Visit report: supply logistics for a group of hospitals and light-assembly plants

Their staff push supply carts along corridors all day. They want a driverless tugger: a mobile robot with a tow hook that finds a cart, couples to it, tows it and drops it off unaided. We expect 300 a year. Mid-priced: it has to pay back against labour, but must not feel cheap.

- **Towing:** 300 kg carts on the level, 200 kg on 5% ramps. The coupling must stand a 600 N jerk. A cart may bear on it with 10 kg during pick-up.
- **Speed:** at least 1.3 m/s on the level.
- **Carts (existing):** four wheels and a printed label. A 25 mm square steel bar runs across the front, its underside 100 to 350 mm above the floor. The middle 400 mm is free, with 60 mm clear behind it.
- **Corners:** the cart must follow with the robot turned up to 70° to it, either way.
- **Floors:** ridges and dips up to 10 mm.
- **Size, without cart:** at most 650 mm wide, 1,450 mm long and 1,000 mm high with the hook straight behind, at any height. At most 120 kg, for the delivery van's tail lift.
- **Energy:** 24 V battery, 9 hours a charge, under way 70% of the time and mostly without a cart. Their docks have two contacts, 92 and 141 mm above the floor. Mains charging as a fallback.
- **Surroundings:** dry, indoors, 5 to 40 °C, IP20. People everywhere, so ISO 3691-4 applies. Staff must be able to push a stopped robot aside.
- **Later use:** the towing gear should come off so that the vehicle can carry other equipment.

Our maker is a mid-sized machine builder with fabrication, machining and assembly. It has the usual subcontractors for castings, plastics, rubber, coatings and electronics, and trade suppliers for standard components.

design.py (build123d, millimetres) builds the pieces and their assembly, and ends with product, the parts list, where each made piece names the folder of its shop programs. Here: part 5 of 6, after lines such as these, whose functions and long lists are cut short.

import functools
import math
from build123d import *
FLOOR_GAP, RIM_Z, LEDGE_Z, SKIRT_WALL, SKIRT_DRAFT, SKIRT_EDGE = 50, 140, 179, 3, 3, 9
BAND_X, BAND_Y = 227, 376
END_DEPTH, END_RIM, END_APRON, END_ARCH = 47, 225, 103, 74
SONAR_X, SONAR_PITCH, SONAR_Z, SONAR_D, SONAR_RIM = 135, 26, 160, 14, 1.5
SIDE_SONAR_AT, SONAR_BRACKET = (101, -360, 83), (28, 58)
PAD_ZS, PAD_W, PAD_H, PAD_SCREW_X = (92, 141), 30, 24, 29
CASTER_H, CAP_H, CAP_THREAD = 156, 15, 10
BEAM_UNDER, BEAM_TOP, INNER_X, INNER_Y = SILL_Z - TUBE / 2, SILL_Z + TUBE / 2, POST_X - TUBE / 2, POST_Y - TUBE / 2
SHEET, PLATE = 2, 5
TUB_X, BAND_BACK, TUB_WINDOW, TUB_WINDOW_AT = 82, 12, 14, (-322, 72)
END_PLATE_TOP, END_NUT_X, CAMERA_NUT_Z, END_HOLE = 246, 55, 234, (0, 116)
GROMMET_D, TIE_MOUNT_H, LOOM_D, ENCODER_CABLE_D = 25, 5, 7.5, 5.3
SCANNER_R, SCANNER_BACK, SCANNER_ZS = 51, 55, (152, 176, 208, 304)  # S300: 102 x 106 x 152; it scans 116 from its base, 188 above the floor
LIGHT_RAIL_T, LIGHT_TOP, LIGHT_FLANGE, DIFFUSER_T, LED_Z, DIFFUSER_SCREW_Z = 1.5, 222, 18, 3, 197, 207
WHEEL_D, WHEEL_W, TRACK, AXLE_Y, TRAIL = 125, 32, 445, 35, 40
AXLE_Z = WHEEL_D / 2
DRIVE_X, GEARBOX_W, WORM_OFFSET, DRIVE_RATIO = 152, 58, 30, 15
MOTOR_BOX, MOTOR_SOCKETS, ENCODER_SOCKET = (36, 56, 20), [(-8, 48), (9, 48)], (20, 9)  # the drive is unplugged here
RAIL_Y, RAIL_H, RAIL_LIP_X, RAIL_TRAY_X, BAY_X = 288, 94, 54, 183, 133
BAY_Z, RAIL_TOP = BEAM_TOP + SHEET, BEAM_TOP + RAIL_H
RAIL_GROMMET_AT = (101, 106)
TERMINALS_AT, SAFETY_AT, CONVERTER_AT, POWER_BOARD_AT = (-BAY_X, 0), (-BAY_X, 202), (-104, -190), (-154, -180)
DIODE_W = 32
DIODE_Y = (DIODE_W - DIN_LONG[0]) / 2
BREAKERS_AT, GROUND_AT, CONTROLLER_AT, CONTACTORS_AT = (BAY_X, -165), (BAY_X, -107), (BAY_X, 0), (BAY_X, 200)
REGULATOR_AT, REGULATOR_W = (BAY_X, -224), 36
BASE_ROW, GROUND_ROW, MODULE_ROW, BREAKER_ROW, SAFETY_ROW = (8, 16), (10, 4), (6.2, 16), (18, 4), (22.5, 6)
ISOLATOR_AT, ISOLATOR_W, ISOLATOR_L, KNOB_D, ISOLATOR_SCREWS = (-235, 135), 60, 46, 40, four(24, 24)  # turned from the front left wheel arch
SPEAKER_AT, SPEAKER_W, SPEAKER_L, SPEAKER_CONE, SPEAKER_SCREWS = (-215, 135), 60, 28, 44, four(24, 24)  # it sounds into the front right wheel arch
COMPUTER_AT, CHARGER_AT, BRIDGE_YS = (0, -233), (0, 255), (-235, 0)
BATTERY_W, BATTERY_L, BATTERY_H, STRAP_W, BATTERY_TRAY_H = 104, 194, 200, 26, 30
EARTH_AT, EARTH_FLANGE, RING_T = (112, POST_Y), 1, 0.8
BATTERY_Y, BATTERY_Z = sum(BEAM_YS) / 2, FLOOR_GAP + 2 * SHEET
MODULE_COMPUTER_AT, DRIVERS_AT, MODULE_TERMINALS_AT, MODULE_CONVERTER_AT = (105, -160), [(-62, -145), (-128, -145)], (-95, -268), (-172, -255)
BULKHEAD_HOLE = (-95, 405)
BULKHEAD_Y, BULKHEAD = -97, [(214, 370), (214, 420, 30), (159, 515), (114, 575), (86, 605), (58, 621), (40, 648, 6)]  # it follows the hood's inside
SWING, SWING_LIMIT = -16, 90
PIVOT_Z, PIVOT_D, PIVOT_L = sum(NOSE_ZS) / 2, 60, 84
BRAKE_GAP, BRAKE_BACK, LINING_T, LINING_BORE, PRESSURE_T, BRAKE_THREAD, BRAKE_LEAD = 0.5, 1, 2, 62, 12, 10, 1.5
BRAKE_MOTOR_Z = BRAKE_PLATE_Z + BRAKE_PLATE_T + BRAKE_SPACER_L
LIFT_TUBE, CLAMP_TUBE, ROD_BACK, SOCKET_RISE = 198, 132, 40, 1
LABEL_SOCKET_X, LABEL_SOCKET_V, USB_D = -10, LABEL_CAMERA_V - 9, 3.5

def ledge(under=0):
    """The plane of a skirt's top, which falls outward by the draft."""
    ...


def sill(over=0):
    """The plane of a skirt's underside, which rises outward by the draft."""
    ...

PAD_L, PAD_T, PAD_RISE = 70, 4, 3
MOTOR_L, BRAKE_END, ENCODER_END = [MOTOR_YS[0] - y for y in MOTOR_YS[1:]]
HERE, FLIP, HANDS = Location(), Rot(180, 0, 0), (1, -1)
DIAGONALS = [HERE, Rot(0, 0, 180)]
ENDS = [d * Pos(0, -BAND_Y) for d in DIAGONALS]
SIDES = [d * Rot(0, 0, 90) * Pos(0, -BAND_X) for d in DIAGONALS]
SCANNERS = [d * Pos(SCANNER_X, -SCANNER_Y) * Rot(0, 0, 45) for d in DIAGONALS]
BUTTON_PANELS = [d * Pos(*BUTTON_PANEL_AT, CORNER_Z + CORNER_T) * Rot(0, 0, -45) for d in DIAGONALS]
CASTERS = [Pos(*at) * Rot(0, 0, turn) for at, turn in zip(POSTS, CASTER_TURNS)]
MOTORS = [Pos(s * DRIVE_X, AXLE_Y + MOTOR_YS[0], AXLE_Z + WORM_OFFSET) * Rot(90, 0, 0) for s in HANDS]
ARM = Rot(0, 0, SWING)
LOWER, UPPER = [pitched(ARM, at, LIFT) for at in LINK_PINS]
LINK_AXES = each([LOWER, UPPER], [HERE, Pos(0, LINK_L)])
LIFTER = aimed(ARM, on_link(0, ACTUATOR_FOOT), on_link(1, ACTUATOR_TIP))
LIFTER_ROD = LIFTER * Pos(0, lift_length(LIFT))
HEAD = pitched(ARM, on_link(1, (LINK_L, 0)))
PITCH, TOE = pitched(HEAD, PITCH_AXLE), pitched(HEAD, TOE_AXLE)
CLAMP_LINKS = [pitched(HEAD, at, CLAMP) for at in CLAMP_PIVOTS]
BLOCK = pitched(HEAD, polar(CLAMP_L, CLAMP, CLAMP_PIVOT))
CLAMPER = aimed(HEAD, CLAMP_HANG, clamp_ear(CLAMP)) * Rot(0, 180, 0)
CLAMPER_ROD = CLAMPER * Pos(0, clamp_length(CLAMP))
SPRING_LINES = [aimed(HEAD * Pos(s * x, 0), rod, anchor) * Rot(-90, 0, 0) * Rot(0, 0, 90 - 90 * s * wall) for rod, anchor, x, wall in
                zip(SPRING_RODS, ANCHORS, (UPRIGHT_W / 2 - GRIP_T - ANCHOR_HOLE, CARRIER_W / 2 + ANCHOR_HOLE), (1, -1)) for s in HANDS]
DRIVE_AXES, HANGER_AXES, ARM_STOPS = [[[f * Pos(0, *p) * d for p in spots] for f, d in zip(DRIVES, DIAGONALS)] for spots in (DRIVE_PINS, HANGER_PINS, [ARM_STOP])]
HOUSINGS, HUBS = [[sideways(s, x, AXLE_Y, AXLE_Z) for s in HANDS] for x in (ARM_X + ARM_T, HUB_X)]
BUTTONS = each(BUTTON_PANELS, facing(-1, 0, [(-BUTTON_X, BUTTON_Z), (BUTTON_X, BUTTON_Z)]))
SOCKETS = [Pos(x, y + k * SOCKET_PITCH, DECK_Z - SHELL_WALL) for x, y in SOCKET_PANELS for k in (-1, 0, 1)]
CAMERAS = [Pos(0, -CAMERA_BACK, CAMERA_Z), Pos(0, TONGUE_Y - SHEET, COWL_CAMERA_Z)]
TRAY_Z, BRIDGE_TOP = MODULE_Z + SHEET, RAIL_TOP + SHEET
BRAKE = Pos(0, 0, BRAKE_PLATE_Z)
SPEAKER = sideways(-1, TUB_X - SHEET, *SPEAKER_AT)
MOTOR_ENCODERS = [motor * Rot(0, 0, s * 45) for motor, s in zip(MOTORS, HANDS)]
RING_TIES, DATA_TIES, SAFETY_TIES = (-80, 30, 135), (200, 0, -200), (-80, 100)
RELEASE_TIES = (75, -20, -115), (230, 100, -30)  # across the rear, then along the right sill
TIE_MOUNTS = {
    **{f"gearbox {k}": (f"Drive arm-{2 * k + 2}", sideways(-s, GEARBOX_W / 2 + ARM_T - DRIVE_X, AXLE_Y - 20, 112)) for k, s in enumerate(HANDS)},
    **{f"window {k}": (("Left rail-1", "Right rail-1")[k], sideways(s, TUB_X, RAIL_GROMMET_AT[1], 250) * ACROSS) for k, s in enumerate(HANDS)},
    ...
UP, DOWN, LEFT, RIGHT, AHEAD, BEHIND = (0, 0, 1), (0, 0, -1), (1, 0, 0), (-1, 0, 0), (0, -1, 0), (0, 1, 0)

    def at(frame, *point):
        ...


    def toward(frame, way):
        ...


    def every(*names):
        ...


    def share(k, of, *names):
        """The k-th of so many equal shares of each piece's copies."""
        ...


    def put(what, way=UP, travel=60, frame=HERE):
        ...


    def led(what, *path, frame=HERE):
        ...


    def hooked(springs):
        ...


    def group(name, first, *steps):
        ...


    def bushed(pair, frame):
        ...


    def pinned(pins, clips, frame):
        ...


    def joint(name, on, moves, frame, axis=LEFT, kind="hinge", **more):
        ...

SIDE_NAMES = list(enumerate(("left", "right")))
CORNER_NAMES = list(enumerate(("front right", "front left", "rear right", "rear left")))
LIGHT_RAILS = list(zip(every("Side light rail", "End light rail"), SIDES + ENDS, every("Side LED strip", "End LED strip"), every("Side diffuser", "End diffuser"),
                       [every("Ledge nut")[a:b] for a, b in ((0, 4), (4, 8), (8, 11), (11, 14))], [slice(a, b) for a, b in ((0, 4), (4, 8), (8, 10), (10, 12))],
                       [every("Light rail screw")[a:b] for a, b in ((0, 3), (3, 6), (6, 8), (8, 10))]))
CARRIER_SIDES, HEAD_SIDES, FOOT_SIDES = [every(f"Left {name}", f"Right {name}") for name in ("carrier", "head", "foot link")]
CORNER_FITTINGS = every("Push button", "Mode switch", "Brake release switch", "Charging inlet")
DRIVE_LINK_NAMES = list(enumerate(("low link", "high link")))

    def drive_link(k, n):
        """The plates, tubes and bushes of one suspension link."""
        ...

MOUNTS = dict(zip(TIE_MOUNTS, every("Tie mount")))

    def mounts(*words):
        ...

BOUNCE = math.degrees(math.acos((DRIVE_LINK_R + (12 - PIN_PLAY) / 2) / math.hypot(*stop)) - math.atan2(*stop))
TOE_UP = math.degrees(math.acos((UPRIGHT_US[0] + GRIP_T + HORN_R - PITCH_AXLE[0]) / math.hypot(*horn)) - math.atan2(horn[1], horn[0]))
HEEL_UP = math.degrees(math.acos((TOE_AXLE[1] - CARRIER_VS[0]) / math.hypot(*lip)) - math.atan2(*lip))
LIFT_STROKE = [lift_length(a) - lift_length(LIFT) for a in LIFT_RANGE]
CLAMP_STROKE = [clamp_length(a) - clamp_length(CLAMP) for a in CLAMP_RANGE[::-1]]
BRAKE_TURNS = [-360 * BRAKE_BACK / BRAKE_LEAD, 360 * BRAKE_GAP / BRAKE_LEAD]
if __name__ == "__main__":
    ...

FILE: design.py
    joints = [
        *[j for k, side in SIDE_NAMES for j in (
            joint(f"{side} suspension", "base", f"{side} low link", Pos(HANGER_AXES[k][0].position), range=[-BOUNCE, BOUNCE]),
            joint(f"{side} high link", "base", f"{side} high link", Pos(HANGER_AXES[k][1].position)),
            joint(f"{side} drive", f"{side} low link", f"{side} drive", Pos(DRIVE_AXES[k][0].position)),
            joint(f"{side} wheel", f"{side} drive", f"{side} wheel", Pos(HANDS[k] * TRACK / 2, AXLE_Y, AXLE_Z)),
            joint(f"{side} rotor", f"{side} drive", f"{side} rotor", MOTORS[k], UP))],
        *[j for k, corner in CORNER_NAMES for j in (
            joint(f"{corner} swivel", "base", f"{corner} fork", CASTERS[k] * Pos(0, 0, CASTER_H - 12), UP),
            joint(f"{corner} caster", f"{corner} fork", f"{corner} caster", CASTERS[k] * Pos(0, TRAIL, AXLE_Z)))],
        # The cart sets the swing while it is towed; without a cart the swing brake holds it, with 25 N m. The robot halts when the encoder reads 80 degrees, short of the buffers
        joint("swing", "base", "root", Pos(0, 0, PIVOT_Z), UP, range=[-SWING_LIMIT - SWING, SWING_LIMIT - SWING], holds_by="load"),
        joint("swing brake", "base", "brake spindle", BRAKE, UP, range=BRAKE_TURNS),  # the greased screw runs on until its motor stalls, and so takes up wear
        joint("brake shoe", "base", "brake shoe", BRAKE, UP, "slide", range=[-BRAKE_GAP, BRAKE_BACK]),
        joint("lower link", "root", "lower link", LOWER), joint("upper link", "root", "upper link", UPPER), joint("head", "lower link", "upright", LINK_AXES[1]),
        joint("lift actuator", "lower link", "lift actuator", LIFTER), joint("lift", "lift actuator", "lift rod", LIFTER_ROD, BEHIND, "slide", range=LIFT_STROKE),
        # In towing the carrier rides on the bar only TOW_FLOAT above its rest: should the clamp slacken, 14 of the hook's 22 stay behind the bar.
        # Where a 5% ramp begins or ends the bar rises or falls 21; the gyroscope reads the base's tilt first, and the lift follows at 35 mm/s
        joint("first pitch", "upright", "foot link", PITCH, range=[0, TOE_UP], after={"second pitch": HEEL_UP}),  # with the heel down, the carrier's cap stops it at 8 degrees
        joint("second pitch", "foot link", "carrier", TOE, RIGHT, range=[0, HEEL_UP]),
        # Jaws, hook and the cart's bar spring by about 1 under the clamp's 2 kN, and so follow as their paint beds in; the clamp is drawn up again at each halt
        joint("clamp lever", "carrier", "clamp lever", CLAMP_LINKS[0]), joint("clamp link", "carrier", "clamp link", CLAMP_LINKS[1]), joint("clamp jaws", "clamp lever", "clamp jaws", BLOCK),
        joint("clamp actuator", "carrier", "clamp actuator", CLAMPER), joint("clamp", "clamp actuator", "clamp rod", CLAMPER_ROD, BEHIND, "slide", range=CLAMP_STROKE),
    ]

    def drive_unit(k, side):
        def own(*names):
            return share(k, 2, *names)
        out, keys, arms, pins, clips = DIAGONALS[k], own("Key"), own("Drive arm"), own("Suspension pin"), own("Suspension clip")
        links = [(f"{side} {name}", *drive_link(k, n)) for n, name in DRIVE_LINK_NAMES]
        return [
            group(f"{side} housing", *own("Bearing housing"), put(own("Wheel bearing outer", "Wheel bearing inner"), LEFT, 40, out), put(own("Circlip"), LEFT, 20, out),
                  put(own("Axle"), RIGHT, 70, out), led(keys[0], (5, 0, 0), (0, 0, 40), frame=HUBS[k]), put(keys[1], LEFT, 50, HUBS[k])),
            group(f"{side} gearmotor", own("Gearbox", "Worm wheel", "Worm"), put(own("Motor stator", "Motor rotor", "Motor brake", "Motor encoder"), AHEAD),
                  *[led(own("Motor screw")[i:i + 2], (0, 20, 0), (40 * (i - 1), 0, 0)) for i in (0, 2)]),
            group(f"{side} wheel", *own("Wheel hub"), put(own("Tyre"), LEFT, 50, out), put(own("Hub cap"), LEFT, 20, out), put(own("Hub cap screw"), LEFT, 20, out)),
            *[group(name, plates[0], put(tubes, RIGHT, 70), put(plates[1], RIGHT, 30), *bushed((bushes[::2], bushes[1::2]), out)) for name, plates, tubes, bushes in links],
            group(f"{side} drive", arms[0], put(own("Spring seat"), RIGHT, 90, out), put(share(k, 4, "Spring guide")), put(share(k, 4, "Guide screw")), put(f"@{side} gearmotor", RIGHT, 110, out),
                  put(f"@{side} housing", LEFT, 100, out), put(own("Gearbox screw"), LEFT, 50, out), put(arms[1], RIGHT, 30, out), put(own("Inner arm screw") + mounts(f"gearbox {k}"), RIGHT, 40, out),
                  *[put("@" + name, BEHIND) for name, *_ in links], *pinned(pins[:2], clips[:2], out),
                  put(f"@{side} wheel", LEFT, 50, out), put(own("Wheel screw with thread lock"), LEFT, 30, out)),
            put(own("Suspension spring"), DOWN, 160), put(f"@{side} drive", DOWN, 160), *pinned(pins[2:], clips[2:], out)]

    def scanner_unit(k):
        def own(*names):
            return share(k, 2, *names)
        nuts, frame = own("Levelling nut"), SCANNERS[k]
        return [led(own("Levelling screw"), (0, 0, -40), (0, -150, 0), frame=frame), put(nuts[:3], UP, 80), put(own("Scanner guard"), AHEAD, 120, frame), put(own("Guard screw"), AHEAD, 120, frame),
                group(f"scanner {k + 1}", *own("Scanner plate"), put(own("Scanner body", "Scanner window"), DOWN), put(own("Scanner screw"))),
                led(f"@scanner {k + 1}", (0, 0, 12), (0, -190, 0), frame=frame), put(nuts[3:], UP, 80)]

    def light_unit(rail_, frame, leds, pane, nuts, posts, screws):
        return [group(rail_.lower(), rail_, put(nuts, DOWN, 20, frame * ledge().location), put(every("Band standoff")[posts], BEHIND, 20, frame), put(leds, AHEAD, 40, frame)),
                put("@" + rail_.lower(), AHEAD, 80, frame), put(screws, AHEAD, 50, frame), put(pane, AHEAD, 80, frame), put(every("Diffuser screw")[posts], AHEAD, 40, frame)]

    def link_unit(k, name, lugs, frame):
        bosses = share(k, 2, "Link boss")
        return [group(name.lower(), f"{name}-1", put(bosses[0], AHEAD, 40, frame), put(bosses[1], BEHIND, 40, frame), put(every(lugs), (UP, DOWN)[k], 40, frame),
                      *bushed((share(k, 2, "Link bush")[::2], share(k, 2, "Link bush")[1::2]), frame)),
                put("@" + name.lower(), BEHIND, 80, frame), *pinned(f"Lift pin-{2 * k + 1}", f"Lift clip-{2 * k + 1}", frame)]

    def anchor_nut(k, *onward):
        return led(f"Anchor nut-{k + 1}", *[toward(SPRING_LINES[k], move) for move in ((0, 0, 8), (-30, 0, 0))], *onward)

    def clamp_unit(k, name):
        bushes = share(k, 2, "Carrier bush", "Block bush")
        return [group(name.lower(), f"{name}-1", put(share(k, 2, "Carrier boss", "Block boss"), LEFT, 70, HEAD), put(f"{name}-2", RIGHT, 40, HEAD), *bushed((bushes[::2], bushes[1::2]), HEAD)),
                led("@" + name.lower(), (0, 0, 70), (0, 200, 0), frame=HEAD), *pinned(f"Carrier pin-{k + 1}", f"Carrier clip-{k + 1}", CLAMP_LINKS[k])]

    order = [
        {"put": ["Floor beam-2"]}, put("Sill tube-1", LEFT), put("Sill tube-2", RIGHT), put("Floor beam-1"), put(share(0, 2, "Post"), AHEAD), put(share(1, 2, "Post"), BEHIND),
        put(share(0, 2, "Post cap"), DOWN), put(share(1, 2, "Post cap")), put(share(0, 2, "Cross tube"), DOWN), put(every("Spring bridge"), DOWN), put(every("Hanger", "Skirt stay"), DOWN),
        put("Computer shelf-1", DOWN), *[put(share(k, 2, "Corner plate", "Scanner lug", "Guard lug"), AHEAD, 80, d) for k, d in enumerate(DIAGONALS)], put(every("Button panel")),
        put("Earth stud-1", UP, 170), put(share(1, 2, "Cross tube")), put(every("Long tube")), put(every("Shell tab", "Socket plate")),
        group("tub", "Tub-1", put("Battery tray-1", UP, 140), put("End plate-1", AHEAD), put("End plate-2", BEHIND), *bushed(every("Sonar bracket"), HERE)), put("@tub", DOWN, 220),
        led(mounts("tub"), (0, 0, 40), (0, 230, 0), (0, 0, 280)), put(mounts("sill 0") + mounts("release")[3:], RIGHT), led(mounts("release")[:3], (0, 0, 60), (0, 150, 0)), led(mounts("ring"), (-10, 0, 0), (0, 0, 60)), put(mounts("sill 1"), LEFT),
        led(mounts("data"), (10, 0, 0), (0, 0, 60)), *[led(mounts(name), (0, way, 0), (0, 0, 200)) for name, way in (("beam 0", -10), ("beam 1", 10), ("mains", 10))],
        put(every("Frame rivet nut"), UP, 170), put(every("Tub nut"), DOWN), put(every("End plate nut")[:4], BEHIND, 20), put(every("End plate nut")[4:], AHEAD, 20),
        *[step for k in (0, 1) for step in (put(share(k, 2, "Sill rivet nut"), AHEAD, 60, SIDES[k]), put(share(k, 2, "Sill nut"), UP, 30, ENDS[k] * sill().location),
                                            put(f"Grommet-{k + 1}", AHEAD, 40, ENDS[k]), led(share(k, 2, "Stay nut"), (0, 0, 10), (0, -40, 0), frame=SIDES[k] * sill().location))],
        led(every("Isolator", "Isolator knob"), (-40, 0, 0), (0, BATTERY_Y - ISOLATOR_AT[0], 0), (0, 0, 260)), put(every("Isolator screw"), LEFT, 200),
        led("Loudspeaker-1", (40, 0, 0), (0, BATTERY_Y - SPEAKER_AT[0], 0), (0, 0, 260)), put(every("Speaker screw"), RIGHT, 200),
        *[led(f"Sonar-{k + 3}", (-s * 4.8, 0, 0), (0, 0, -80)) for k, s in enumerate(HANDS)],
        put(share(1, 2, "Spring guide"), DOWN, 150), put(share(1, 2, "Guide screw"), DOWN, 150),
        *[step for k, side in SIDE_NAMES for step in drive_unit(k, side)],
        *[put(share(k, 4, "Caster stem", "Caster fork", "Caster wheel", "Caster tyre"), DOWN) for k in range(4)],
        led("Charger-1", (0, 0, 40), (0, BATTERY_Y - CHARGER_AT[1], 0), (0, 0, 280)), put(every("Charger screw"), UP, 310),
        led("Earth nut-1", (0, 0, 60), (0, 150, 0)), put("Computer-1", UP, 170), put(every("Computer screw"), UP, 170),
        group("left rail", "Left rail-1", put(every("Left rail nut"), DOWN, 110), put(mounts("left", "scanner")), put("Grommet-3", DOWN), put(mounts("window 0"), LEFT, 110)), led("@left rail", (0, 0, 8), (180, 0, 0)),
        group("right rail", "Right rail-1", put(every("Right rail nut", "Rail standoff"), DOWN, 110), put(mounts("right")), put("Grommet-4", DOWN), put(mounts("window 1"), RIGHT, 110)), led("@right rail", (0, 0, 8), (-180, 0, 0)),
        put(every("Rail screw"), UP, 160),
        *[led(unit, (0, 0, 12), (hand * 150, 0, 0)) for unit, hand in ((every("Long DIN rail")[:2] + ["Converter-1"], -1), (["Long DIN rail-3", "Short DIN rail-1", "Motor controller-1"], 1), ("Power board-1", -1))],
        led(every("DIN rail screw")[:4] + every("Bay screw")[:4], (0, 0, 100), (120, 0, 0)), put(every("DIN rail screw")[4:] + every("Bay screw")[4:] + every("Power board screw"), UP, 160),
        *[led(units, (0, 0, 12), (-150, 0, 0)) for units in (every("Terminal row", "Safety controller"), "Pad diode-1")],
        led(every("Regulator", "Breakers", "Ground block", "Contactor"), (0, 0, 12), (150, 0, 0)),
        put("Battery-1", UP, 310), group("strap", "Battery strap-1", put("Battery pad-1", DOWN, 70)), put("@strap", UP, 160), put(every("Strap screw"), UP, 160),
        group("router", "Bridge-1", put(every("Bridge nut"), DOWN), put("Router-1"), put(every("Router screw"))), put("@router", UP, 70),
        group("interface", "Bridge-2", put(every("Bridge standoff"), DOWN), put("Interface board-1"), put("Board case-1"), put(every("Case screw"))), put("@interface", UP, 70),
        put(every("Bridge screw"), UP, 70), put(every("Deck socket", "Blanking plug")), led(every("Panel nut")[:6], (0, 0, -18), (-50, 0, 0), (0, 0, 60)),
        *[step for k, panel_ in enumerate(BUTTON_PANELS) for step in (put(CORNER_FITTINGS[2 * k:2 * k + 2], AHEAD, 80, panel_),
                                                                      led(every("Panel nut")[6 + 2 * k:8 + 2 * k], (0, 14.5, 0), (0, 0, 170), frame=panel_))],
        *scanner_unit(0), *scanner_unit(1), *[step for unit in LIGHT_RAILS for step in light_unit(*unit)],
        group("camera", "Camera bracket-1", put("Depth camera-1", AHEAD), put(share(0, 2, "Camera screw"), BEHIND)), put("@camera", AHEAD), put(every("Bracket screw"), AHEAD, 70),
        put("Corner bumper-1", AHEAD, 100), put("Corner bumper-2", BEHIND, 100), put(every("Bumper screw")), led("Controller cover-1", (0, 0, 20), (200, 0, 0)), put(every("Cover screw"), UP, 70),
        group("front skirt", "Front skirt-1", put(every("Charging pad") + share(0, 2, "Sonar") + mounts("skirt"), BEHIND), put(every("Pad screw"), AHEAD), put(every("Pad nut"), BEHIND)),
        put("@front skirt", AHEAD), put("Rear skirt-1", BEHIND), put("Side skirt-1", LEFT), put("Side skirt-2", RIGHT),
        *[put([n.replace("nut", "screw") for n in nuts], UP, 30, frame * ledge().location) for _, frame, _, _, nuts, _, _ in LIGHT_RAILS],
        *[put(share(k, 2, screw), DOWN, 30, frames[k] * sill().location) for screw, frames in (("Sill screw", ENDS), ("Stay screw", SIDES)) for k in (0, 1)],
        put("Top shell-1", UP, 160), put(every("Shell washer")), put(every("Shell screw")),
        group("module frame", "Rear crossbar-1", put("Module rail-1", RIGHT), put("Module rail-2", LEFT), put("Front crossbar-1"), put(every("Module foot"), DOWN),
              put(every("Pedestal side")), put("Pedestal cover-1", UP, 150), put("Pedestal back-1", BEHIND), put("Pivot housing-1", BEHIND), put("Brake post-1"),
              put(every("Module rivet nut")), put(share(0, 2, "Swing buffer"), LEFT), put(share(1, 2, "Swing buffer"), RIGHT),
              put(share(0, 2, "Pivot bearing outer", "Pivot bearing inner"), DOWN), put("Bearing spacer-1", UP, 90), put(share(1, 2, "Pivot bearing outer", "Pivot bearing inner")),
              put(every("Lug spacer"), BEHIND),
              group("root", "Root bracket-1", put(every("Root lug", "Lower lug"), AHEAD, 60, ARM), put("Brake disc-1", UP, 80), put(every("Disc screw"), UP, 80)), put("@root", BEHIND, 100, ARM),
              put("Pivot shaft-1", UP, 230), put("Lug sleeve-1", DOWN, 100), put("Locknut-1", DOWN),
              put("Encoder plate-1", DOWN, 70), put(every("Encoder plate screw"), BEHIND, 130), put(every("Swing encoder", "Encoder hub"), DOWN, 70), put(every("Encoder screw"), DOWN)),
        put("@module frame"), put(every("Module washer")), put(every("Module bolt")),
        group("brake shoe", "Pressure plate-1", put(every("Brake dowel")), put("Brake lining-1", DOWN)),
        group("brake", "Brake plate-1", put("Brake bush-1", DOWN), put("Brake spindle-1", DOWN), put("Spindle clip-1", RIGHT), put("@brake shoe", DOWN)),
        put("@brake", UP, 70), put(every("Brake plate screw")), put(every("Brake spacer")), put(every("Brake gearhead", "Brake motor", "Brake gear")), put(every("Gearhead screw")),
        *link_unit(0, "Lower link", "Foot lug", LOWER), put(mounts("link"), UP, 60, LOWER), put(every("Slot grommet")[:2], UP, 40, LOWER), put("Slot grommet-3", DOWN, 40, LOWER),
        put(every("Lift actuator", "Lift rod"), UP, 150), *link_unit(1, "Upper link", "Tip lug", UPPER),
        put("Stop collar-1", UP, 60, UPPER), put(every("Stop button", "Reset button"), UP, 70, UPPER),
        *[led(what, (0, 0, -35), (100, 0, 0), frame=UPPER) for what in (every("Stop nut", "Reset nut"), "Contact box-1", MOUNTS["stop"])],
        *pinned(every("Actuator pin")[:2], every("Actuator clip")[:2], LIFTER),
        group("upright", "Upright-1", put("Upright cap-1"), *[put(half, UP, 170) for half in HEAD_SIDES], put("Tie bar-1", AHEAD, 40, HEAD), put(share(0, 2, "Anchor block"), DOWN, 290),
              put(mounts("head"), AHEAD, 40, HEAD), put(["Label camera-1", MOUNTS["web"]], BEHIND, 70, HEAD), put(every("Label camera screw"), AHEAD, 60, HEAD)),
        put("@upright", BEHIND, 80, HEAD), *pinned(every("Lift pin")[1::2], every("Lift clip")[1::2], LOWER),
        group("foot link", FOOT_SIDES[0], put(FOOT_SIDES[1], RIGHT, 30, HEAD), put(every("Pitch tube", "Spring rod"), LEFT, 140, HEAD), *bushed(every("Pitch bush"), HEAD)),
        group("hook", "Hook plate-1", put("Hook-1", BEHIND, 40, HEAD)),
        group("clamp block", "Clamp block-1", put("Backing bar-1", BEHIND, 30, HEAD)),
        group("jaws", "Clamp crossbar-1", *bushed(every("Clamp jaw"), HEAD)),
        group("gripper", "Carrier web-1", *bushed(CARRIER_SIDES, HEAD), put("Toe tube-1", LEFT, 120, HEAD), put(every("Carrier cap", "Toe plate")), put(every("End block", "Hanger lug"), BEHIND, 40, HEAD),
              *bushed(share(1, 2, "Anchor block"), HEAD), *bushed(every("Toe bush"), HEAD), put(share(1, 2, "Eye bolt"), DOWN, 50, SPRING_LINES[2]), anchor_nut(2), anchor_nut(3),
              *clamp_unit(1, "Clamp link"), *clamp_unit(0, "Clamp lever"),
              put(every("Clamp actuator", "Clamp rod"), BEHIND, 120, HEAD), put(mounts("clamp"), AHEAD, 80, HEAD),
              *pinned("Hanger pin-1", "Hanger clip-1", CLAMPER), *pinned("Actuator pin-3", "Actuator clip-3", CLAMPER),
              put("@clamp block", BEHIND, 130, HEAD), *pinned(every("Block pin"), every("Block clip"), HEAD),
              put("@foot link", DOWN, 190), *pinned("Toe pin-1", "Toe clip-1", HEAD), hooked(share(1, 2, "Return spring")),
              put("@jaws", BEHIND, 100, HEAD), put(every("Jaw bolt"), BEHIND, 60, HEAD), put("@hook", BEHIND, 30, HEAD), put(every("Hook bolt"), BEHIND, 40, HEAD)),
        put(share(0, 2, "Eye bolt"), DOWN, 60, SPRING_LINES[0]), *[anchor_nut(k, toward(HEAD, (0, 70, 0))) for k in (0, 1)],
        put("@gripper", BEHIND, 100, HEAD), *pinned("Pitch pin-1", "Pitch clip-1", HEAD),
        hooked(share(0, 2, "Return spring")),
        led("Bulkhead-1", (0, 0, 2), (0, -300, 0)), put(every("Bulkhead screw")), put("Bulkhead grommet-1", AHEAD),
        led("Loom grommet-1", (0, 50, 0), (-100, 0, 0), (0, 0, 280)), led("Strain relief-1", (0, 25, 0), (-100, 0, 0), (0, 0, 280)),
        group("tray", "Module tray-1", put(every("Tray nut"), DOWN), put(every("Tab nut"), AHEAD, 250), put("Depth camera-2", AHEAD), put(share(1, 2, "Camera screw"), BEHIND),
              put(["Computer-2", "Converter-2", "Short DIN rail-2", *every("Motor driver")]), put(every("Unit screw"), UP, 70), put("Module terminals-1")),
        led("@tray", (0, 0, 10), (0, -250, 0)), put(every("Tab screw"), BEHIND), put(every("Tray screw"), UP, 80), put("Cowl-1", UP, 320), put(every("Cowl screw")),
    ]

    # Supply rails
    #   BAT     24 V  36 A  battery (40 A fuse, BMS) -> isolator -> the breakers' busbar, 10 mm2; every return ends on the ground block
    #   DRIVE   24 V  26 A  30 A breaker -> contactor 1 -> contactor 2 -> motor controller, 6 mm2; it gives a motor 13 A without end and 30 A for 3 s, on 2.5 mm2
    #   CHARGE  24 V  12 A  pads -> ideal diode (they are dead off the dock), or on-board charger -> terminals -> 16 A breaker, 2.5 mm2.
    #                       Charging ends at 29.0 V, which leaves 50 Wh of room; a stop from 1.5 m/s with 300 kg returns 0.1 Wh
    #   +24V    24 V   5 A  10 A breaker -> regulator (24.0 V from the pack's 21 to 29.4) -> terminals -> the power board's load switch
    #                       -> its fuses: interface 2 A, converter 5 A, SAFETY 3 A, LOGIC 3 A. Coils, lights and scanners never see the busbar
    #   SAFETY  24 V   2 A  safety controller -> scanners, contactor coils, wheel brakes
    #   PUSH    24 V 0.8 A  +24V ahead of the load switch -> 2 A fuse -> brake release switch -> wheel brakes
    #   LOGIC   24 V 1.2 A  the motor controller's logic, and its precharge through 500 ohm; deck socket -> the module's converter, drivers' logic and swing encoder. A stop leaves it on
    #   HOOK    24 V   5 A  10 A breaker -> second poles of both contactors -> deck socket -> a 5 A fuse for each driver; a stop cuts these too
    #   MAINS  230 V 1.6 A  inlet -> the charger's own fuse; the inlet's earth goes to the charger and to a stud on the frame, masked from the powder
    #   19V     19 V   1 A  converters -> computers and router
    # Power drawn
    #   standing 82 W: computers 30, router 5, scanners 12, safety controller 6, contactors 8, brakes 5, light band in one colour 3, cameras and encoder 7, converters' loss 6
    # Drivers and inputs
    #   on and off: the corner's push button closes the load switch (WAKE); the interface board holds it, and lets go once the computers have shut down
    #   wheel motors: motor controller; wheel encoders, on screened cable: safety controller, which repeats them to the motor controller (Left drive, Right drive, Speed signals)
    #   wheel brakes: one safe output feeds them, a second closes their return on the power board, and each coil is read back (Safety supply)
    #   brake release: the switch at the rear left corner lifts both brakes with the robot stopped, faulty or off, and bars the contactors meanwhile (Brake release).
    #   The robot shuts down with 5% of its charge left, enough to push it about for hours
    #   scanners, stop and reset buttons, contactor coils and mirror contacts: safety controller (Front scanner, Rear scanner, Stop circuit, Coil 1, Coil 2, Arm)
    #   swing encoder: safety controller, which passes the angle on to the computers (Swing encoder, Module stop circuit, Stop circuit)
    #   the charger's contact opens while it has mains, and the contactors then stay open (Charger lock); charge and temperature: interface board (Battery data)
    #   the scanners' ranges, by which the robot finds its way: the base's computer (Front scan data, Rear scan data)
    #   light band, button, switches, ultrasonic sensors: interface board (Front corner, Rear corner, Front skirt); cameras and loudspeaker: the computers' USB
    #   lift and clamp with their potentiometers: driver 1 (Arm); swing brake: driver 2 (Swing brake)
    # Protective stop
    #   From the wheels' speed and direction and the arm's angle the safety controller picks the scanners' fields over EFI. They are sized for a robot of 120 kg at a friction of 0.4:
    #   3 m ahead at 1.5 m/s on the level; for 200 kg down 5%, 1.7 m at 1 m/s and 1 m at 0.7 m/s; short ones below 0.1 m/s at the dock or a cart.
    #   With a cart the robot slows to 0.7 m/s before a slope over 1%, and on it keeps to that and to 0.1 m/s2.
    #   The rear fields leave out only the sector in which arm and cart then stand, reversing is held to 0.3 m/s, and 80 degrees of swing is a stop.
    #   A stop drops RUN: the motors brake into the battery, and contactors and brakes fall at standstill, or at once if the speed does not follow its ramp.
    #   Lift and clamp move only while the fields on both sides of the arm are clear. Their driver runs them just above idle current, and backs off at any rise,
    #   while the lift sinks and until the jaws are within 2 of the bar's size. The loudspeaker warns before reversing, clamping and driving with short fields
    def end(on, point, out=UP, by="ferrule", row=BEHIND, frame=HERE, **more):
        return {"on": on, "by": by, "at": at(frame, *point), "out": toward(frame, out), "row": toward(frame, row), **more}

    def lead(on, point, out=UP, row=BEHIND, frame=HERE):
        return end(on, point, out, "lead", row, frame)

    def port(on, point, out, by):
        return end(on, point, out, by, BEHIND if out[0] else LEFT)

    def header(board, ref):
        return {"board": f"{board} board-1", "ref": ref, "keyed": f"label {ref}"}

    def clamps(on, centre, row, z, side, first, count=1):
        """So many neighbouring terminals of a row, counted from its front end; each clamp takes one wire."""
        return end(on, (centre[0] + side, centre[1] + row[0] * (first + (count - row[1]) / 2), z), pitch=row[0])

    def breaker(branch, side=32):
        return clamps("Breakers-1", BREAKERS_AT, BREAKER_ROW, BAY_Z + 52, side, ("HOOK", "+24V", "CHARGE", "DRIVE").index(branch))

    def ground(side, first):
        return clamps("Ground block-1", GROUND_AT, GROUND_ROW, BAY_Z + 42, 23 * side, first)

    def terminal(side, first, count):
        """From the front: CHARGE, GND, +24V, GND, eight spares, CHARGE, GND, two spares; like nets are bridged."""
        return clamps("Terminal row-1", (TERMINALS_AT[0], TERMINALS_AT[1] + DIODE_W / 2), BASE_ROW, BAY_Z + 42, 23 * side, first, count)

    def regulator(side, y):
        return end("Regulator-1", (REGULATOR_AT[0] + 23 * side, REGULATOR_AT[1] + y, BAY_Z + 42))

    def diode(x):
        return end("Pad diode-1", (x, DIODE_Y, BAY_Z + 42), pitch=8)

    def top_terminal(side, first, count):
        """From the front: LOGIC, GND, the swing angle's pair, the six nets of the stop circuit, and twice LOGIC, HOOK, GND; like nets are bridged."""
        return clamps("Module terminals-1", MODULE_TERMINALS_AT, MODULE_ROW, TRAY_Z + 42, 23 * side, first, count)

    def safety(side, module):
        return {**clamps("Safety controller-1", SAFETY_AT, SAFETY_ROW, BAY_Z + 62, 35 * side, module), "pitch": 3.5}

    def contactor(k, x, y):
        return end(f"Contactor-{k}", (x, y, BAY_Z + 58), row=LEFT, pitch=6)

    def controller(x, y, by="ferrule"):
        return end("Motor controller-1", (x, y, BAY_Z + 30), UP, by, LEFT, **({"pitch": 7.5} if by == "ferrule" else {}))

    def controller_plug(x, y, pins):
        return end("Motor controller-1", (x, y, BAY_Z + 22), UP, f"JST XH {pins}", LEFT)

    def driver(k, x, y):
        return end(f"Motor driver-{k}", (DRIVERS_AT[k - 1][0] + x, DRIVERS_AT[k - 1][1] + y, TRAY_Z + 26), row=LEFT, pitch=3.5)

    def fork(point, along=BEHIND, frame=HERE):
        return {"at": at(frame, *point), "along": toward(frame, along)}

    def tied(on, point, along=BEHIND, frame=HERE):
        return {"tie": on, **fork(point, along, frame)}

    def held(mount, d):
        return tied(MOUNTS[mount], (0, 0, TIE_MOUNT_H + d / 2), frame=TIE_MOUNTS[mount][1])

    def wires(a, b, size, amps, nets, first=(1, 1)):
        colours = ("red", "black") if len(nets.split()) < 3 else ("red", "white", "violet", "orange", "grey")[:len(nets.split()) - 1] + ("black",)
        return [[net, f"{a}.{first[0] + k}", f"{b}.{first[1] + k}", f"{size} {'black' if net == 'GND' else colours[k]}", amps[k] if isinstance(amps, tuple) else amps]
                for k, net in enumerate(nets.split())]

    def simple(name, after, a, b, way, cover=None):
        """A harness of one run; its way is made of the points that it is led through, and its ties."""
        stops = [f"tie{k}" if isinstance(stop, dict) else stop for k, stop in enumerate(way)]
        return {"name": name, "after": after, "ends": {"a": a, "b": b}, "holds": {stop: hold for stop, hold in zip(stops, way) if stop is not hold},
                "runs": [covered(cover, "a", *stops, "b") if cover else ["a", *stops, "b"]]}

    def loom(name, after, a, b, way, size, amps, nets, cover=None):
        return {**simple(name, after, a, b, way, cover), "wires": wires("a", "b", size, amps, nets)}

    def cable(a, b, kind, d, amps=0.1, nets="", first=(1, 1)):
        colours = ("brown", "blue", "green-yellow" if "PE" in nets else "white", "black", "grey", "pink")
        cores = [[net, str(first[0] + k), str(first[1] + k), colour, amps] for k, (net, colour) in enumerate(zip(nets.split(), colours))]
        return {"kind": kind, "d": d, "from": a, "to": b, **({"cores": cores} if cores else {"amps": amps})}

    def cord(name, after, a, b, way, *make_up):
        return {**simple(name, after, a, b, way), "cables": [cable("a", "b", *make_up)]}

    def stop_loom(name, after, a, b, way):
        """The stop circuit, and the swing angle on a screened pair beside it."""
        return {**simple(name, after, a, b, way, "sleeve"), "wires": wires("a", "b", "AWG24", 0.02, STOP_NETS, (3, 3)),
                "cables": [cable("a", "b", "2x0.14 screened twisted-pair cable", 3.4, 0.05, ANGLE_NETS)]}

    def pair(point, out, by, row, mates):
        """One half of a plug pair in the line."""
        return {"by": by, "at": point, "out": out, "row": row, "mates": mates}

    def covered(cover, *via):
        return {"via": list(via), "cover": cover}

    def drive_loom(k, side):
        s = HANDS[k]

        def on_motor(r, y):
            return s * (DRIVE_X - r / math.sqrt(2)), y, AXLE_Z + WORM_OFFSET + r / math.sqrt(2)

        def socket(n, by):
            return end(f"Motor stator-{k + 1}", (*MOTOR_SOCKETS[n], MOTOR_L - MOTOR_BOX[2] - SOCKET_RISE), DOWN, by, LEFT, MOTORS[k])
        holds = [{"lip": held("left 116", 5.6), "far": held("right 82", 5.6)}, {"lip": held("right 104", 6.8), "far": held("left 92", 6.8)}][k]
        onward = [[covered("sleeve", "high", (90, 112, 292), "lip", "far"), covered("twisted", "far", (-92, 50, 285), (-90, -85, 275), (-135, -205, 270), "board"),
                   ["far", (-120, 96, 308), (-158, 130, 302), "feedback"], ["high", (100, 94, 284), (124, 60, 272), "power"]],
                  [covered("twisted", "high", (-110, 100, 278), (-172, 70, 250), (-178, -100, 245), (-174, -195, 255), "board"), covered("braid", "high", (-92, 105, 290), "lip", "far"),
                   ["far", (100, 84, 283), "power"], ["high", (-112, 114, 284), (-165, 114, 284), (-180, 146, 304), "feedback"]]][k]
        return {"name": f"{side.title()} drive", "after": "@interface",
                "ends": {"motor": socket(0, "Mega-Fit 2"), "brake": socket(1, "Micro-Fit 2"),
                         "encoder": end(f"Motor encoder-{k + 1}", (0, ENCODER_SOCKET[0], BRAKE_END + ENCODER_SOCKET[1]), BEHIND, "M8 4", UP, MOTOR_ENCODERS[k]),
                         "power": controller((128, 106)[k], 44), "feedback": safety(-1, k), "board": header("Power", f"J{4 + k}")},
                "holds": {"low": fork((s * 104, -40, 122)), "tie": held(f"gearbox {k}", 8.6), "high": held(f"window {k}", 8.6), **holds},
                "runs": [["motor", (s * 128, -78, 138), "low"], ["brake", (s * 130, -74, 143), "low"], ["encoder", on_motor(72, -155), "low"],
                         covered("braid", "low", "tie", (s * 101, 80, 128), (s * RAIL_GROMMET_AT[0], RAIL_GROMMET_AT[1], BEAM_TOP), "high"), *onward],
                "wires": wires("motor", "power", "2.5 mm2 flex", 13, f"M{k + 1}A M{k + 1}B") + wires("brake", "board", "AWG22 flex", 0.4, f"COIL_24V COIL{k + 1}"),
                "cables": [cable("encoder", "feedback", "4x0.08 screened robot cable", 3.6, 0.05, f"ENCODER_5V A{k + 1} GND B{k + 1}")]}

    def button(k, off=0):
        return lead(CORNER_FITTINGS[k], (0, off, -18), DOWN, LEFT, BUTTONS[k])

    def corner_loom(k, name, sockets, buttons):
        """The strips and buttons of one corner: along the sill, then up to the interface board."""
        d, leds = DIAGONALS[k], (BAND_BACK - LIGHT_RAIL_T - 1.2, LED_Z + 5)

        def led_by(*points):
            return [at(d, *p) for p in points]
        rise = [[(-192, -50, 250), (-150, 0, 310)], [(188, 105, 260), (120, 130, 325), (20, 105, 328)]][k]
        return {"name": name, "after": "End diffuser-2",
                "ends": {"side": lead(f"Side LED strip-{2 - k}", (280, *leds), UP, LEFT, SIDES[1 - k]), "end": lead(f"End LED strip-{k + 1}", (-158, *leds), UP, LEFT, ENDS[k]),
                         **{f"key{n + 1}": button(n) for n in buttons}, **{ref: header("Interface", ref) for ref in sockets}},
                "holds": {"corner": fork((-170, -305, 225), frame=d), "first": held(f"sill {k} 0", 5), "last": held(f"sill {k} 1", 5), "board": [fork((-85, 5, 333), LEFT), fork((0, 70, 333), AHEAD)][k]},
                "runs": [["end", *led_by((-160, -355, 234)), "corner"], *[[f"key{n + 1}", *led_by(((-180, -328, 212), (-168, -332, 210))[n % 2]), "corner"] for n in buttons],
                         ["side", *led_by((-210, -275, 234), (-202, -255, 218)), "first"], ["corner", "first"], covered("braid", "first", "last", *rise, "board"),
                         *[["board", ref] for ref in sockets]],
                "wires": wires("side", sockets[0], "AWG24", 0.15, f"+24V DATA{2 * k + 1} GND") + wires("end", sockets[1], "AWG24", 0.1, f"+24V DATA{2 * k + 2} GND")
                + [w for n in buttons for w in ([f"BUTTON{n + 1}", f"key{n + 1}.1", f"{sockets[2]}.{n % 2 + 1}", "AWG26 white", 0.01],
                                                ["GND", f"key{n + 1}.2", f"{sockets[2]}.{len(buttons) + n % 2 + 1}", "AWG26 black", 0.01])]}

    BAYS, BRIDGES, TRAY = "Battery-1", "@interface", "Tray screw-1"
    USB, ETHERNET = ("USB cable", USB_D, 0.5), ("Cat6 slim patch cable", 3.8)
    STOP_NETS, ANGLE_NETS = "STOP1 STOP1_BACK STOP2 STOP2_BACK RESET RESET_BACK", "ANGLE_H ANGLE_L"
    SONAR_NETS = [f"+5V PING{k} BACK{k} GND" for k in (1, 2, 3, 4)]
    PAD_PLUGS, SONAR_PLUGS = (58, -409, sum(PAD_ZS) / 2), (-62, -410, 102)  # where the front skirt is unplugged
    COMPUTER_BACK, TOP_COMPUTER_FRONT, ROUTER_BACK, ROUTER_PORTS = COMPUTER_AT[1] + 55, MODULE_COMPUTER_AT[1] - 55, BRIDGE_YS[0] + 33, BRIDGE_TOP + 14
    PAD_BACK = SKIRT_WALL + PAD_T - END_DEPTH - BAND_Y
    SOCKET_TAILS = [lead(f"Deck socket-{k + 1}", (0, 0, -18), DOWN, LEFT, SOCKETS[k]) for k in range(3)]
    # The deck sockets are one piece here, but each has the poles and coding of its own plug
    DECK_PLUGS = [end(f"Deck socket-{k + 1}", (0, 0, 8), UP, by, LEFT, SOCKETS[k]) for k, by in enumerate(("M12 4", "M12 8", "M12 power"))]
    SCANNER_LEADS, DATA_LEADS = [[lead(f"Scanner body-{k + 1}", (x, SCANNER_BACK, 279), BEHIND, LEFT, SCANNERS[k]) for k in (0, 1)] for x in (-30, -40)]
    SCAN_DATA, COMPUTER_FRONT = ("USB cable with RS-422 converter in its plug", 3.5), COMPUTER_AT[1] - 55
    harnesses = [
        {"name": "Battery", "after": BAYS,
         "ends": {"pack": port("Battery-1", (33, -74, 232), AHEAD, "SB50"), "bus": breaker("DRIVE", -32), "ground": ground(-1, 1),
                  "switch": end("Isolator-1", (48, ISOLATOR_AT[0] + ISOLATOR_W / 2, ISOLATOR_AT[1]), BEHIND, row=LEFT, pitch=14)},
         "holds": {"part": fork((42, -156, 236), UP), "lip": held("left -136", 10.5)},
         "runs": [["pack", "part"], ["switch", (46, -162, 165), "part"], ["part", (36, -148, 290), "lip"], ["lip", "bus"], ["lip", (104, -120, 298), "ground"]],
         "wires": [["PACK", "pack.1", "switch.1", "10 mm2 flex red", 36], ["BAT", "switch.2", "bus.1", "10 mm2 flex red", 36], ["GND", "pack.2", "ground.1", "10 mm2 flex black", 36]]},
        loom("Battery data", BRIDGES, port("Battery-1", (30, BATTERY_Y + BATTERY_L / 2 + 2, 232), BEHIND, "JST XH 3"), header("Interface", "J11"),
             [(30, 130, 255), (28, 90, 285), (24, 56, 335)], "AWG24", 0.01, "SMB_CLOCK SMB_DATA SMB_RETURN", "twisted"),
        loom("Drive plus", BAYS, breaker("DRIVE"), contactor(1, 159, 177), [(169, -110, 286), (172, 0, 280), (165, 145, 289)], "6 mm2 flex", 26, "DRIVE"),
        loom("Contactor link", BAYS, contactor(1, 107, 177), contactor(2, 107, 223), [(107, 200, 299)], "6 mm2 flex", 26, "DRIVE1"),
        loom("Hook link", BAYS, contactor(1, 107, 189), contactor(2, 107, 211), [(107, 200, 284)], "1.5 mm2 flex", 5, "HOOK1"),
        loom("Drive feed", BAYS, contactor(2, 159, 223), controller(155, 44), [(147, 200, 300), (152, 120, 282), (155, 70, 268)], "6 mm2 flex", 26, "DRIVE2"),
        loom("Drive return", BAYS, ground(1, 3), controller(158, -44), [(157, -70, 278)], "6 mm2 flex", 26, "GND"),
        loom("Regulator feed", BAYS, breaker("+24V"), regulator(1, 0), [(174, -198, 280)], "1.5 mm2 flex", 6, "CONTROL"),
        loom("Regulator return", BAYS, ground(-1, 0), regulator(-1, 8), [(118, -140, 288), (112, -190, 280)], "1.5 mm2 flex", 1, "GND"),
        {"name": "Cross feed", "after": BAYS, "ends": {"charge": breaker("CHARGE"), "control": regulator(-1, -8), "ground": ground(1, 2), "row": terminal(1, 0, 3)},
         "holds": {"part": fork((118, -108, 318), LEFT), "lip": held("right -104", 8)},
         "runs": [["charge", (154, -132, 305), "part"], ["control", (116, -212, 290), (142, -140, 312), "part"], ["ground", (150, -104, 298), "part"],
                  covered("sleeve", "part", (0, -106, 308), "lip", (-108, -84, 308), (-114, -48, 298), "row")],
         "wires": [["CHARGE", "charge.1", "row.1", "2.5 mm2 flex orange", 12], ["GND", "ground.1", "row.2", "2.5 mm2 flex black", 12], ["+24V", "control.1", "row.3", "1.5 mm2 flex red", 5]]},
        loom("Charger", BAYS, lead("Charger-1", (-30, 185, 117)), terminal(1, 12, 2), [held("beam 1", 8), (-28, 146, 280), held("right 125", 8), (-108, 96, 314)], "2.5 mm2 flex", 12, "CHARGE GND", "sleeve"),
        loom("Charger lock", BAYS, lead("Charger-1", (-30, 258, 117)), safety(1, 5), [(-32, 258, 280), held("right 258", 3)], "AWG22", 0.01, "UNPLUGGED UNPLUGGED_BACK", "twisted"),
        loom("Pad link", BAYS, diode(-156), terminal(-1, 0, 2), [(-156, -52, 278)], "2.5 mm2 flex", 12, "CHARGE GND"),
        cord("Mains", "Panel nut-10", lead("Charging inlet-1", (0, -2, -18), DOWN, LEFT, BUTTONS[3]), lead("Charger-1", (30, 332, 117), row=LEFT),
             [(140, 331, 190), held("mains", 5.7), (36, 331, 165)], "3x0.75 cable", 5.7, 1.6, "L N PE"),
        {**simple("Earth", "Panel nut-10", lead("Charging inlet-1", (0, 5, -18), DOWN, LEFT, BUTTONS[3]), end("Earth stud-1", (*EARTH_AT, BEAM_TOP + EARTH_FLANGE), (1, 0.4, 0), "ring M4", UP), []),
         "wires": [["PE", "a.1", "b.1", "1 mm2 green-yellow"]]},
        {"name": "Deck supply", "after": "Panel nut-1",
         "ends": {"breaker": breaker("HOOK"), "ground": ground(1, 0), "socket": SOCKET_TAILS[2], "in": contactor(1, 159, 189), "out": contactor(2, 159, 211),
                  "board": header("Power", "J7"), "logic": controller_plug(140, -24, 2)},
         "holds": {"part": fork((174, -168, 318)), **{name: held(f"ring {y}", 5) for name, y in zip(("front", "middle", "rear"), RING_TIES)},
                   "right": held("right -126", 3.6), "left": held("left -114", 3.6)},
         "runs": [["breaker", "part"], ["socket", (160, -212, 303), "part"], ["ground", (160, -126, 290), "part"], ["part", "front", "middle", "rear"], ["rear", "in"], ["rear", (172, 195, 320), "out"],
                  covered("twisted", "board", (-128, -172, 285), (-100, -132, 304), "right", "left"),
                  covered("twisted", "left", (122, -98, 286), (138, -44, 272), "logic"), ["left", (120, -128, 326), (164, -146, 328), "part"]],
         "wires": [["HOOK0", "breaker.1", "in.1", "1.5 mm2 flex red", 5], ["HOOK", "out.1", "socket.2", "1.5 mm2 flex white", 5], ["GND", "ground.1", "socket.3", "1.5 mm2 flex black", 6],
                   ["LOGIC", "board.1", "socket.1", "AWG22 red", 1.1], ["LOGIC", "board.2", "logic.1", "AWG22 red", 0.1], ["PRECHARGE", "board.3", "logic.2", "AWG22 orange", 0.05]]},
        loom("Power board", BAYS, terminal(-1, 2, 2), header("Power", "J1"), [(-166, -45, 294), (-162, -95, 282)], "AWG16", 5, "+24V GND", "twisted"),
        loom("Safety supply", BAYS, header("Power", "J6"), safety(-1, 2), [(-174, -150, 285), held(f"data {SAFETY_TIES[0]}", 5.5), (-174, 10, 322), held(f"data {SAFETY_TIES[1]}", 5.5), (-174, 170, 314)], "AWG22", (2, 0.8, 0.01, 0.01, 0.01, 1.2), "SAFETY BRAKE_24V RELEASE CHECK1 CHECK2 GND", "sleeve"),
        # One pole feeds the coils. The second lifts their gates, and at rest tells the safety controller so. The third is read by the interface board
        {"name": "Brake release", "after": "Panel nut-10", "ends": {"switch": button(2, 5), "safety": safety(-1, 5), "board": header("Power", "J8")},
         "holds": {name: held(f"release {n}", 4.2) for name, n in zip(("left", "tail", "right", "rear", "middle", "front"), sum(RELEASE_TIES, ()))},
         "runs": [covered("sleeve", "switch", (176, 333, 214), (115, 318, 224), "left", "tail", "right"), ["right", (-156, 290, 240), (-164, 276, 288), "safety"],
                  covered("sleeve", "right", (-166, 286, 213), "rear", "middle", "front", (-186, -76, 220), (-178, -110, 246), "board")],
         "wires": wires("switch", "board", "AWG22", (0.8, 0.8, 0.01), "PUSH PUSH_24V PUSH_GATE") + [["BRAKES_ARMED", "switch.4", "safety.1", "AWG22 grey", 0.01]]},
        loom("Converter", BAYS, header("Power", "J3"), end("Converter-1", (-104, -140, BAY_Z + 56), pitch=6), [(-133, -172, 265), (-116, -154, 287)], "0.75 mm2", 1.1, "CONVERTER_24V GND", "twisted"),

        loom("Computer supply", BAYS, end("Converter-1", (-112, -240, BAY_Z + 56), pitch=6), port("Computer-1", (-42, COMPUTER_BACK, 212), BEHIND, "barrel"),
             [(-106, -205, 295), held("right -168", 4.7), (-40, -145, 280), (-42, -132, 232)], "0.75 mm2", 0.8, "19V GND", "twisted"),
        loom("Router supply", BRIDGES, end("Converter-1", (-98, -240, BAY_Z + 56), pitch=6), port("Router-1", (-52, -240, ROUTER_PORTS), RIGHT, "barrel"), [(-95, -240, 300)], "0.75 mm2", 0.3, "19V GND"),
        loom("Interface supply", BRIDGES, header("Power", "J2"), header("Interface", "J1"), [(-141, -148, 275), (-132, -100, 316), (-68, -32, 333)], "AWG22", 0.5, "INTERFACE_24V>VIN WAKE GND", "twisted"),
        *[loom(f"Coil {k}", BAYS, safety(1, module), contactor(k, 107, coil_y), [held(f"right {y}", 4), held(f"left {y}", 4)], "AWG22", 0.2, f"ENABLE{k} MIRROR{k} MIRROR{k}_BACK GND", "twisted")
          for k, module, y, coil_y in ((1, 1, 168, 164), (2, 4, 236, 236))],
        loom("Speed signals", BAYS, safety(1, 0), controller_plug(140, 24, 6), [held("right 146", 4.7), held("left 146", 4.7), (122, 120, 298), (141, 52, 280)],
             "AWG24", 0.02, "SPEED_A1 SPEED_B1 SPEED_A2 SPEED_B2 RUN GND", "sleeve"),
        *[drive_loom(k, side) for k, side in SIDE_NAMES],
        cord("Front scanner", "@scanner 2", SCANNER_LEADS[0], safety(-1, 3), [(120, -316, 278), (80, -255, 312), held("scanner", 6), (72, -110, 330), (72, 0, 334), (30, 150, 328), held("right 191", 6), (-138, 206, 318)],
             "6x0.25 screened cable", 6, 0.3, "SAFETY GND OSSD1 OSSD2 EFI1_A EFI1_B"),
        cord("Rear scanner", "@scanner 2", SCANNER_LEADS[1], end("Safety controller-1", (-BAY_X, SAFETY_AT[1] + 67.5, 255), BEHIND, row=LEFT, pitch=3.5), [],
             "6x0.25 screened cable", 6, 0.3, "SAFETY GND OSSD3 OSSD4 EFI2_A EFI2_B"),
        cord("Front scan data", "@scanner 2", DATA_LEADS[0], port("Computer-1", (24, COMPUTER_FRONT, 236), AHEAD, "USB-A"), [(125, -348, 276), (55, -350, 258)], *SCAN_DATA),
        cord("Rear scan data", "@scanner 2", DATA_LEADS[1], port("Computer-1", (-24, COMPUTER_FRONT, 236), AHEAD, "USB-C"),
             [(-142, 340, 281), (-152, 296, 286), (-172, 250, 322), *[held(f"data {y}", 3.5) for y in DATA_TIES], (-165, -268, 316), (-120, -320, 286), (-55, -345, 252)], *SCAN_DATA),
        stop_loom("Stop circuit", "Panel nut-1", safety(1, 3), SOCKET_TAILS[1], [held("right 213", 6.2), (55, 160, 330), (86, 0, 335), (96, -190, 332), (110, -244, 296), (140, -254, 288)]),
        cord("Computer network", BRIDGES, port("Router-1", (-22, ROUTER_BACK, ROUTER_PORTS), BEHIND, "RJ45"), port("Computer-1", (-22, COMPUTER_BACK, 232), BEHIND, "RJ45"), [(-22, -128, 272)], *ETHERNET),
        cord("Safety network", BRIDGES, port("Router-1", (-40, ROUTER_BACK, ROUTER_PORTS), BEHIND, "RJ45"), port("Safety controller-1", (-BAY_X, 146, BAY_Z + 76), UP, "RJ45"),
             [(-55, -130, 330), (-110, -20, 341), (-130, 110, 335)], *ETHERNET),
        cord("Deck network", "Panel nut-1", port("Router-1", (52, -256, ROUTER_PORTS), LEFT, "RJ45"), SOCKET_TAILS[0], [(100, -262, 292), (128, -272, 268), (153, -275, 290)], *ETHERNET),
        cord("Interface USB", BRIDGES, port("Computer-1", (0, COMPUTER_BACK, 234), BEHIND, "USB-A"), header("Interface", "J2"), [(8, -112, 268)], *USB),
        cord("Controller USB", BRIDGES, port("Computer-1", (22, COMPUTER_BACK, 234), BEHIND, "USB-A"), controller(110, -44, "USB-C"),
             [(20, -128, 262), (30, -98, 294), held("left -92", 3.5), (100, -84, 286), (110, -58, 276)], *USB),
        cord("Loudspeaker", BRIDGES, lead("Loudspeaker-1", (0, SPEAKER_W / 2, -SPEAKER_L / 2), BEHIND, LEFT, SPEAKER), port("Computer-1", (-12, COMPUTER_BACK, 212), BEHIND, "USB-A"),
             [(-52, -150, 145), (-18, -128, 185)], *USB),
        cord("Front camera", "@camera", port("Computer-1", (0, COMPUTER_FRONT, 236), AHEAD, "USB-A"), port("Depth camera-1", at(CAMERAS[0]), BEHIND, "USB-C"), [], *USB),
        corner_loom(0, "Front corner", ("J3", "J4", "J9"), (0, 1)), corner_loom(1, "Rear corner", ("J5", "J6", "J10"), (2,)),
        # The front skirt is wired on the bench; the frame's two leads are long enough to plug it in while it is held off
        {"name": "Skirt pads", "after": "Pad screw-1",
         "ends": {**{f"pad{k + 1}": end(f"Pad screw-{2 * k + 1}", (-PAD_SCREW_X, PAD_BACK, z), (1, 0, 0.8 * HANDS[k]), "ring M4", BEHIND) for k, z in enumerate(PAD_ZS)},
                  "plug": pair(PAD_PLUGS, RIGHT, "XT60", UP, "Front skirt.pads")},
         "holds": {"tie": held("skirt pads", 6.2)}, "runs": [["pad1", "tie"], ["pad2", "tie"], ["tie", "plug"]],
         "wires": [["GND", "pad1.1", "plug.2", "2.5 mm2 flex black", 12], ["PAD", "pad2.1", "plug.1", "2.5 mm2 flex red", 12]]},
        {"name": "Skirt sonars", "after": "Pad screw-1",
         "ends": {**{f"sonar{k + 1}": lead(f"Sonar-{k + 1}", (s * (SONAR_X - 23), SKIRT_WALL + 8 - END_DEPTH, SONAR_Z), (-s, 0, 0), UP, ENDS[0]) for k, s in enumerate(HANDS)},
                  "plug": pair(SONAR_PLUGS, UP, "Micro-Fit 2x4", LEFT, "Front skirt.sonars")},
         "holds": {"top": held("skirt top", 2.4), "tie": held("skirt sonars", 4)},
         "runs": [covered("twisted", "sonar1", "top", (0, -412, 160), (-48, -412, 158), "tie"), covered("twisted", "sonar2", (-72, -412, 158), "tie"), ["tie", "plug"]],
         "wires": [w for k in (0, 1) for w in wires(f"sonar{k + 1}", "plug", "AWG26", 0.02, SONAR_NETS[k], (1, 1 + 4 * k))]},
        {"name": "Front skirt", "after": "End diffuser-2",
         "ends": {"pads": pair(PAD_PLUGS, LEFT, "XT60", UP, "Skirt pads.plug"), "sonars": pair(SONAR_PLUGS, DOWN, "Micro-Fit 2x4", LEFT, "Skirt sonars.plug"),
                  **{f"sonar{k + 3}": lead(f"Sonar-{k + 3}", (s * (SIDE_SONAR_AT[0] - 9), SIDE_SONAR_AT[1], SIDE_SONAR_AT[2] + 23)) for k, s in enumerate(HANDS)},
                  "charge": diode(-110), "J7": header("Interface", "J7"), "J8": header("Interface", "J8")},
         "holds": {"nose": fork((0, -374, END_HOLE[1])), "floor": held("tub 0", 9), "rise": held("tub 1", 9), "lip": held("right -62", 8),
                   "part": held("beam 0", 9), "board": fork((58, -45, 326))},
         "runs": [["pads", (88, -406, 100), (66, -400, 76), (22, -398, 98), "nose"], covered("sleeve", "sonars", (-48, -402, 72), (-16, -396, 98), "nose"),
                  *[covered("twisted", f"sonar{k + 3}", (s * 86, -376, 130), (s * 40, -388, 128), "nose") for k, s in enumerate(HANDS)],
                  covered("braid", "nose", (0, -345, 112), "floor", "rise", (-30, -122, 105), "part"),
                  covered("sleeve", "part", (-30, -86, 275), "lip", (-102, -63, 292), "charge"),
                  covered("sleeve", "part", (-15, -100, 255), (30, -68, 285), "board"), ["board", "J7"], ["board", (54, -10, 336), "J8"]],
         "wires": [*wires("pads", "charge", "2.5 mm2 flex", 12, "PAD GND"),
                   *[w for k in (0, 1) for w in wires("sonars", f"J{7 + k}", "AWG26", 0.02, SONAR_NETS[k], (1 + 4 * k, 1)) + wires(f"sonar{k + 3}", f"J{7 + k}", "AWG26", 0.02, SONAR_NETS[k + 2], (1, 5))]]},
        # Tow module
        cord("Module network", TRAY, DECK_PLUGS[0], port("Computer-2", (125, TOP_COMPUTER_FRONT, 420), AHEAD, "RJ45"), [(150, -296, 428), (122, -300, 432), (120, -265, 423)], *ETHERNET),
        stop_loom("Module stop circuit", TRAY, DECK_PLUGS[1], top_terminal(1, 2, 8), [(135, -256, 450), (30, -266, 480), (-52, -276, 474)]),
        loom("Module supply", TRAY, DECK_PLUGS[2], top_terminal(1, 10, 3), [(135, -234, 455), (30, -242, 482), (-52, -246, 470)], "1.5 mm2", 6, "LOGIC HOOK GND", "sleeve"),
        loom("Module converter", TRAY, top_terminal(1, 0, 2), end("Converter-2", (-166, -302, TRAY_Z + 56), pitch=6), [(-90, -318, 456), (-145, -314, 466)], "0.75 mm2", 1, "LOGIC GND"),
        loom("Module computer", TRAY, end("Converter-2", (-170, -205, TRAY_Z + 56), pitch=6), port("Computer-2", (64, TOP_COMPUTER_FRONT, 398), AHEAD, "barrel"),
             [(-140, -207, 468), (-40, -222, 425), (25, -255, 398), (52, -260, 398)], "0.75 mm2", 0.8, "19V GND", "twisted"),
        *[loom(f"Driver {k} supply", TRAY, top_terminal(-1, first, 3), driver(k, -15, -20), [(x, -200, 456)], "1 mm2", (0.05, 3, 3), "LOGIC HOOK GND", "twisted")
          for k, x, first in ((1, -98, 13), (2, -134, 10))],
        loom("Driver bus", TRAY, driver(1, 0, -20), driver(2, 12, -20), [(-90, -160, 442)], "AWG24", 0.05, "CAN_H CAN_L", "twisted"),
        cord("Driver USB", TRAY, port("Computer-2", (66, TOP_COMPUTER_FRONT, 422), AHEAD, "USB-A"), port("Motor driver-1", (-46, -165, TRAY_Z + 26), UP, "USB-C"),
             [(42, -266, 428), (0, -230, 455), (-38, -188, 462)], *USB),
        cord("Top camera", TRAY, port("Computer-2", (88, TOP_COMPUTER_FRONT, 400), AHEAD, "USB-A"), port("Depth camera-2", at(CAMERAS[1]), BEHIND, "USB-C"), [(50, -280, 415)], *USB),
        loom("Swing brake", TRAY, lead("Brake motor-1", (18, -96, BRAKE_MOTOR_Z + 15), AHEAD, LEFT), driver(2, -12, 20), [(0, -128, 590), (-100, -128, 500)],
             "AWG22", 0.9, "BRAKE_A BRAKE_B HALL_5V HALL_A HALL_B GND", "braid"),
        cord("Swing encoder", TRAY, lead("Swing encoder-1", (-19, 0, 391), RIGHT), top_terminal(-1, 0, 4),
             [(-74, -20, 392), {"by": "Bulkhead grommet-1", **fork((BULKHEAD_HOLE[0], BULKHEAD_Y + SHEET / 2, BULKHEAD_HOLE[1]))}, (-95, -134, 422), (-104, -185, 472), (-116, -268, 482)],
             "4x0.25 screened twisted-pair cable", ENCODER_CABLE_D, 0.05, "LOGIC GND " + ANGLE_NETS),
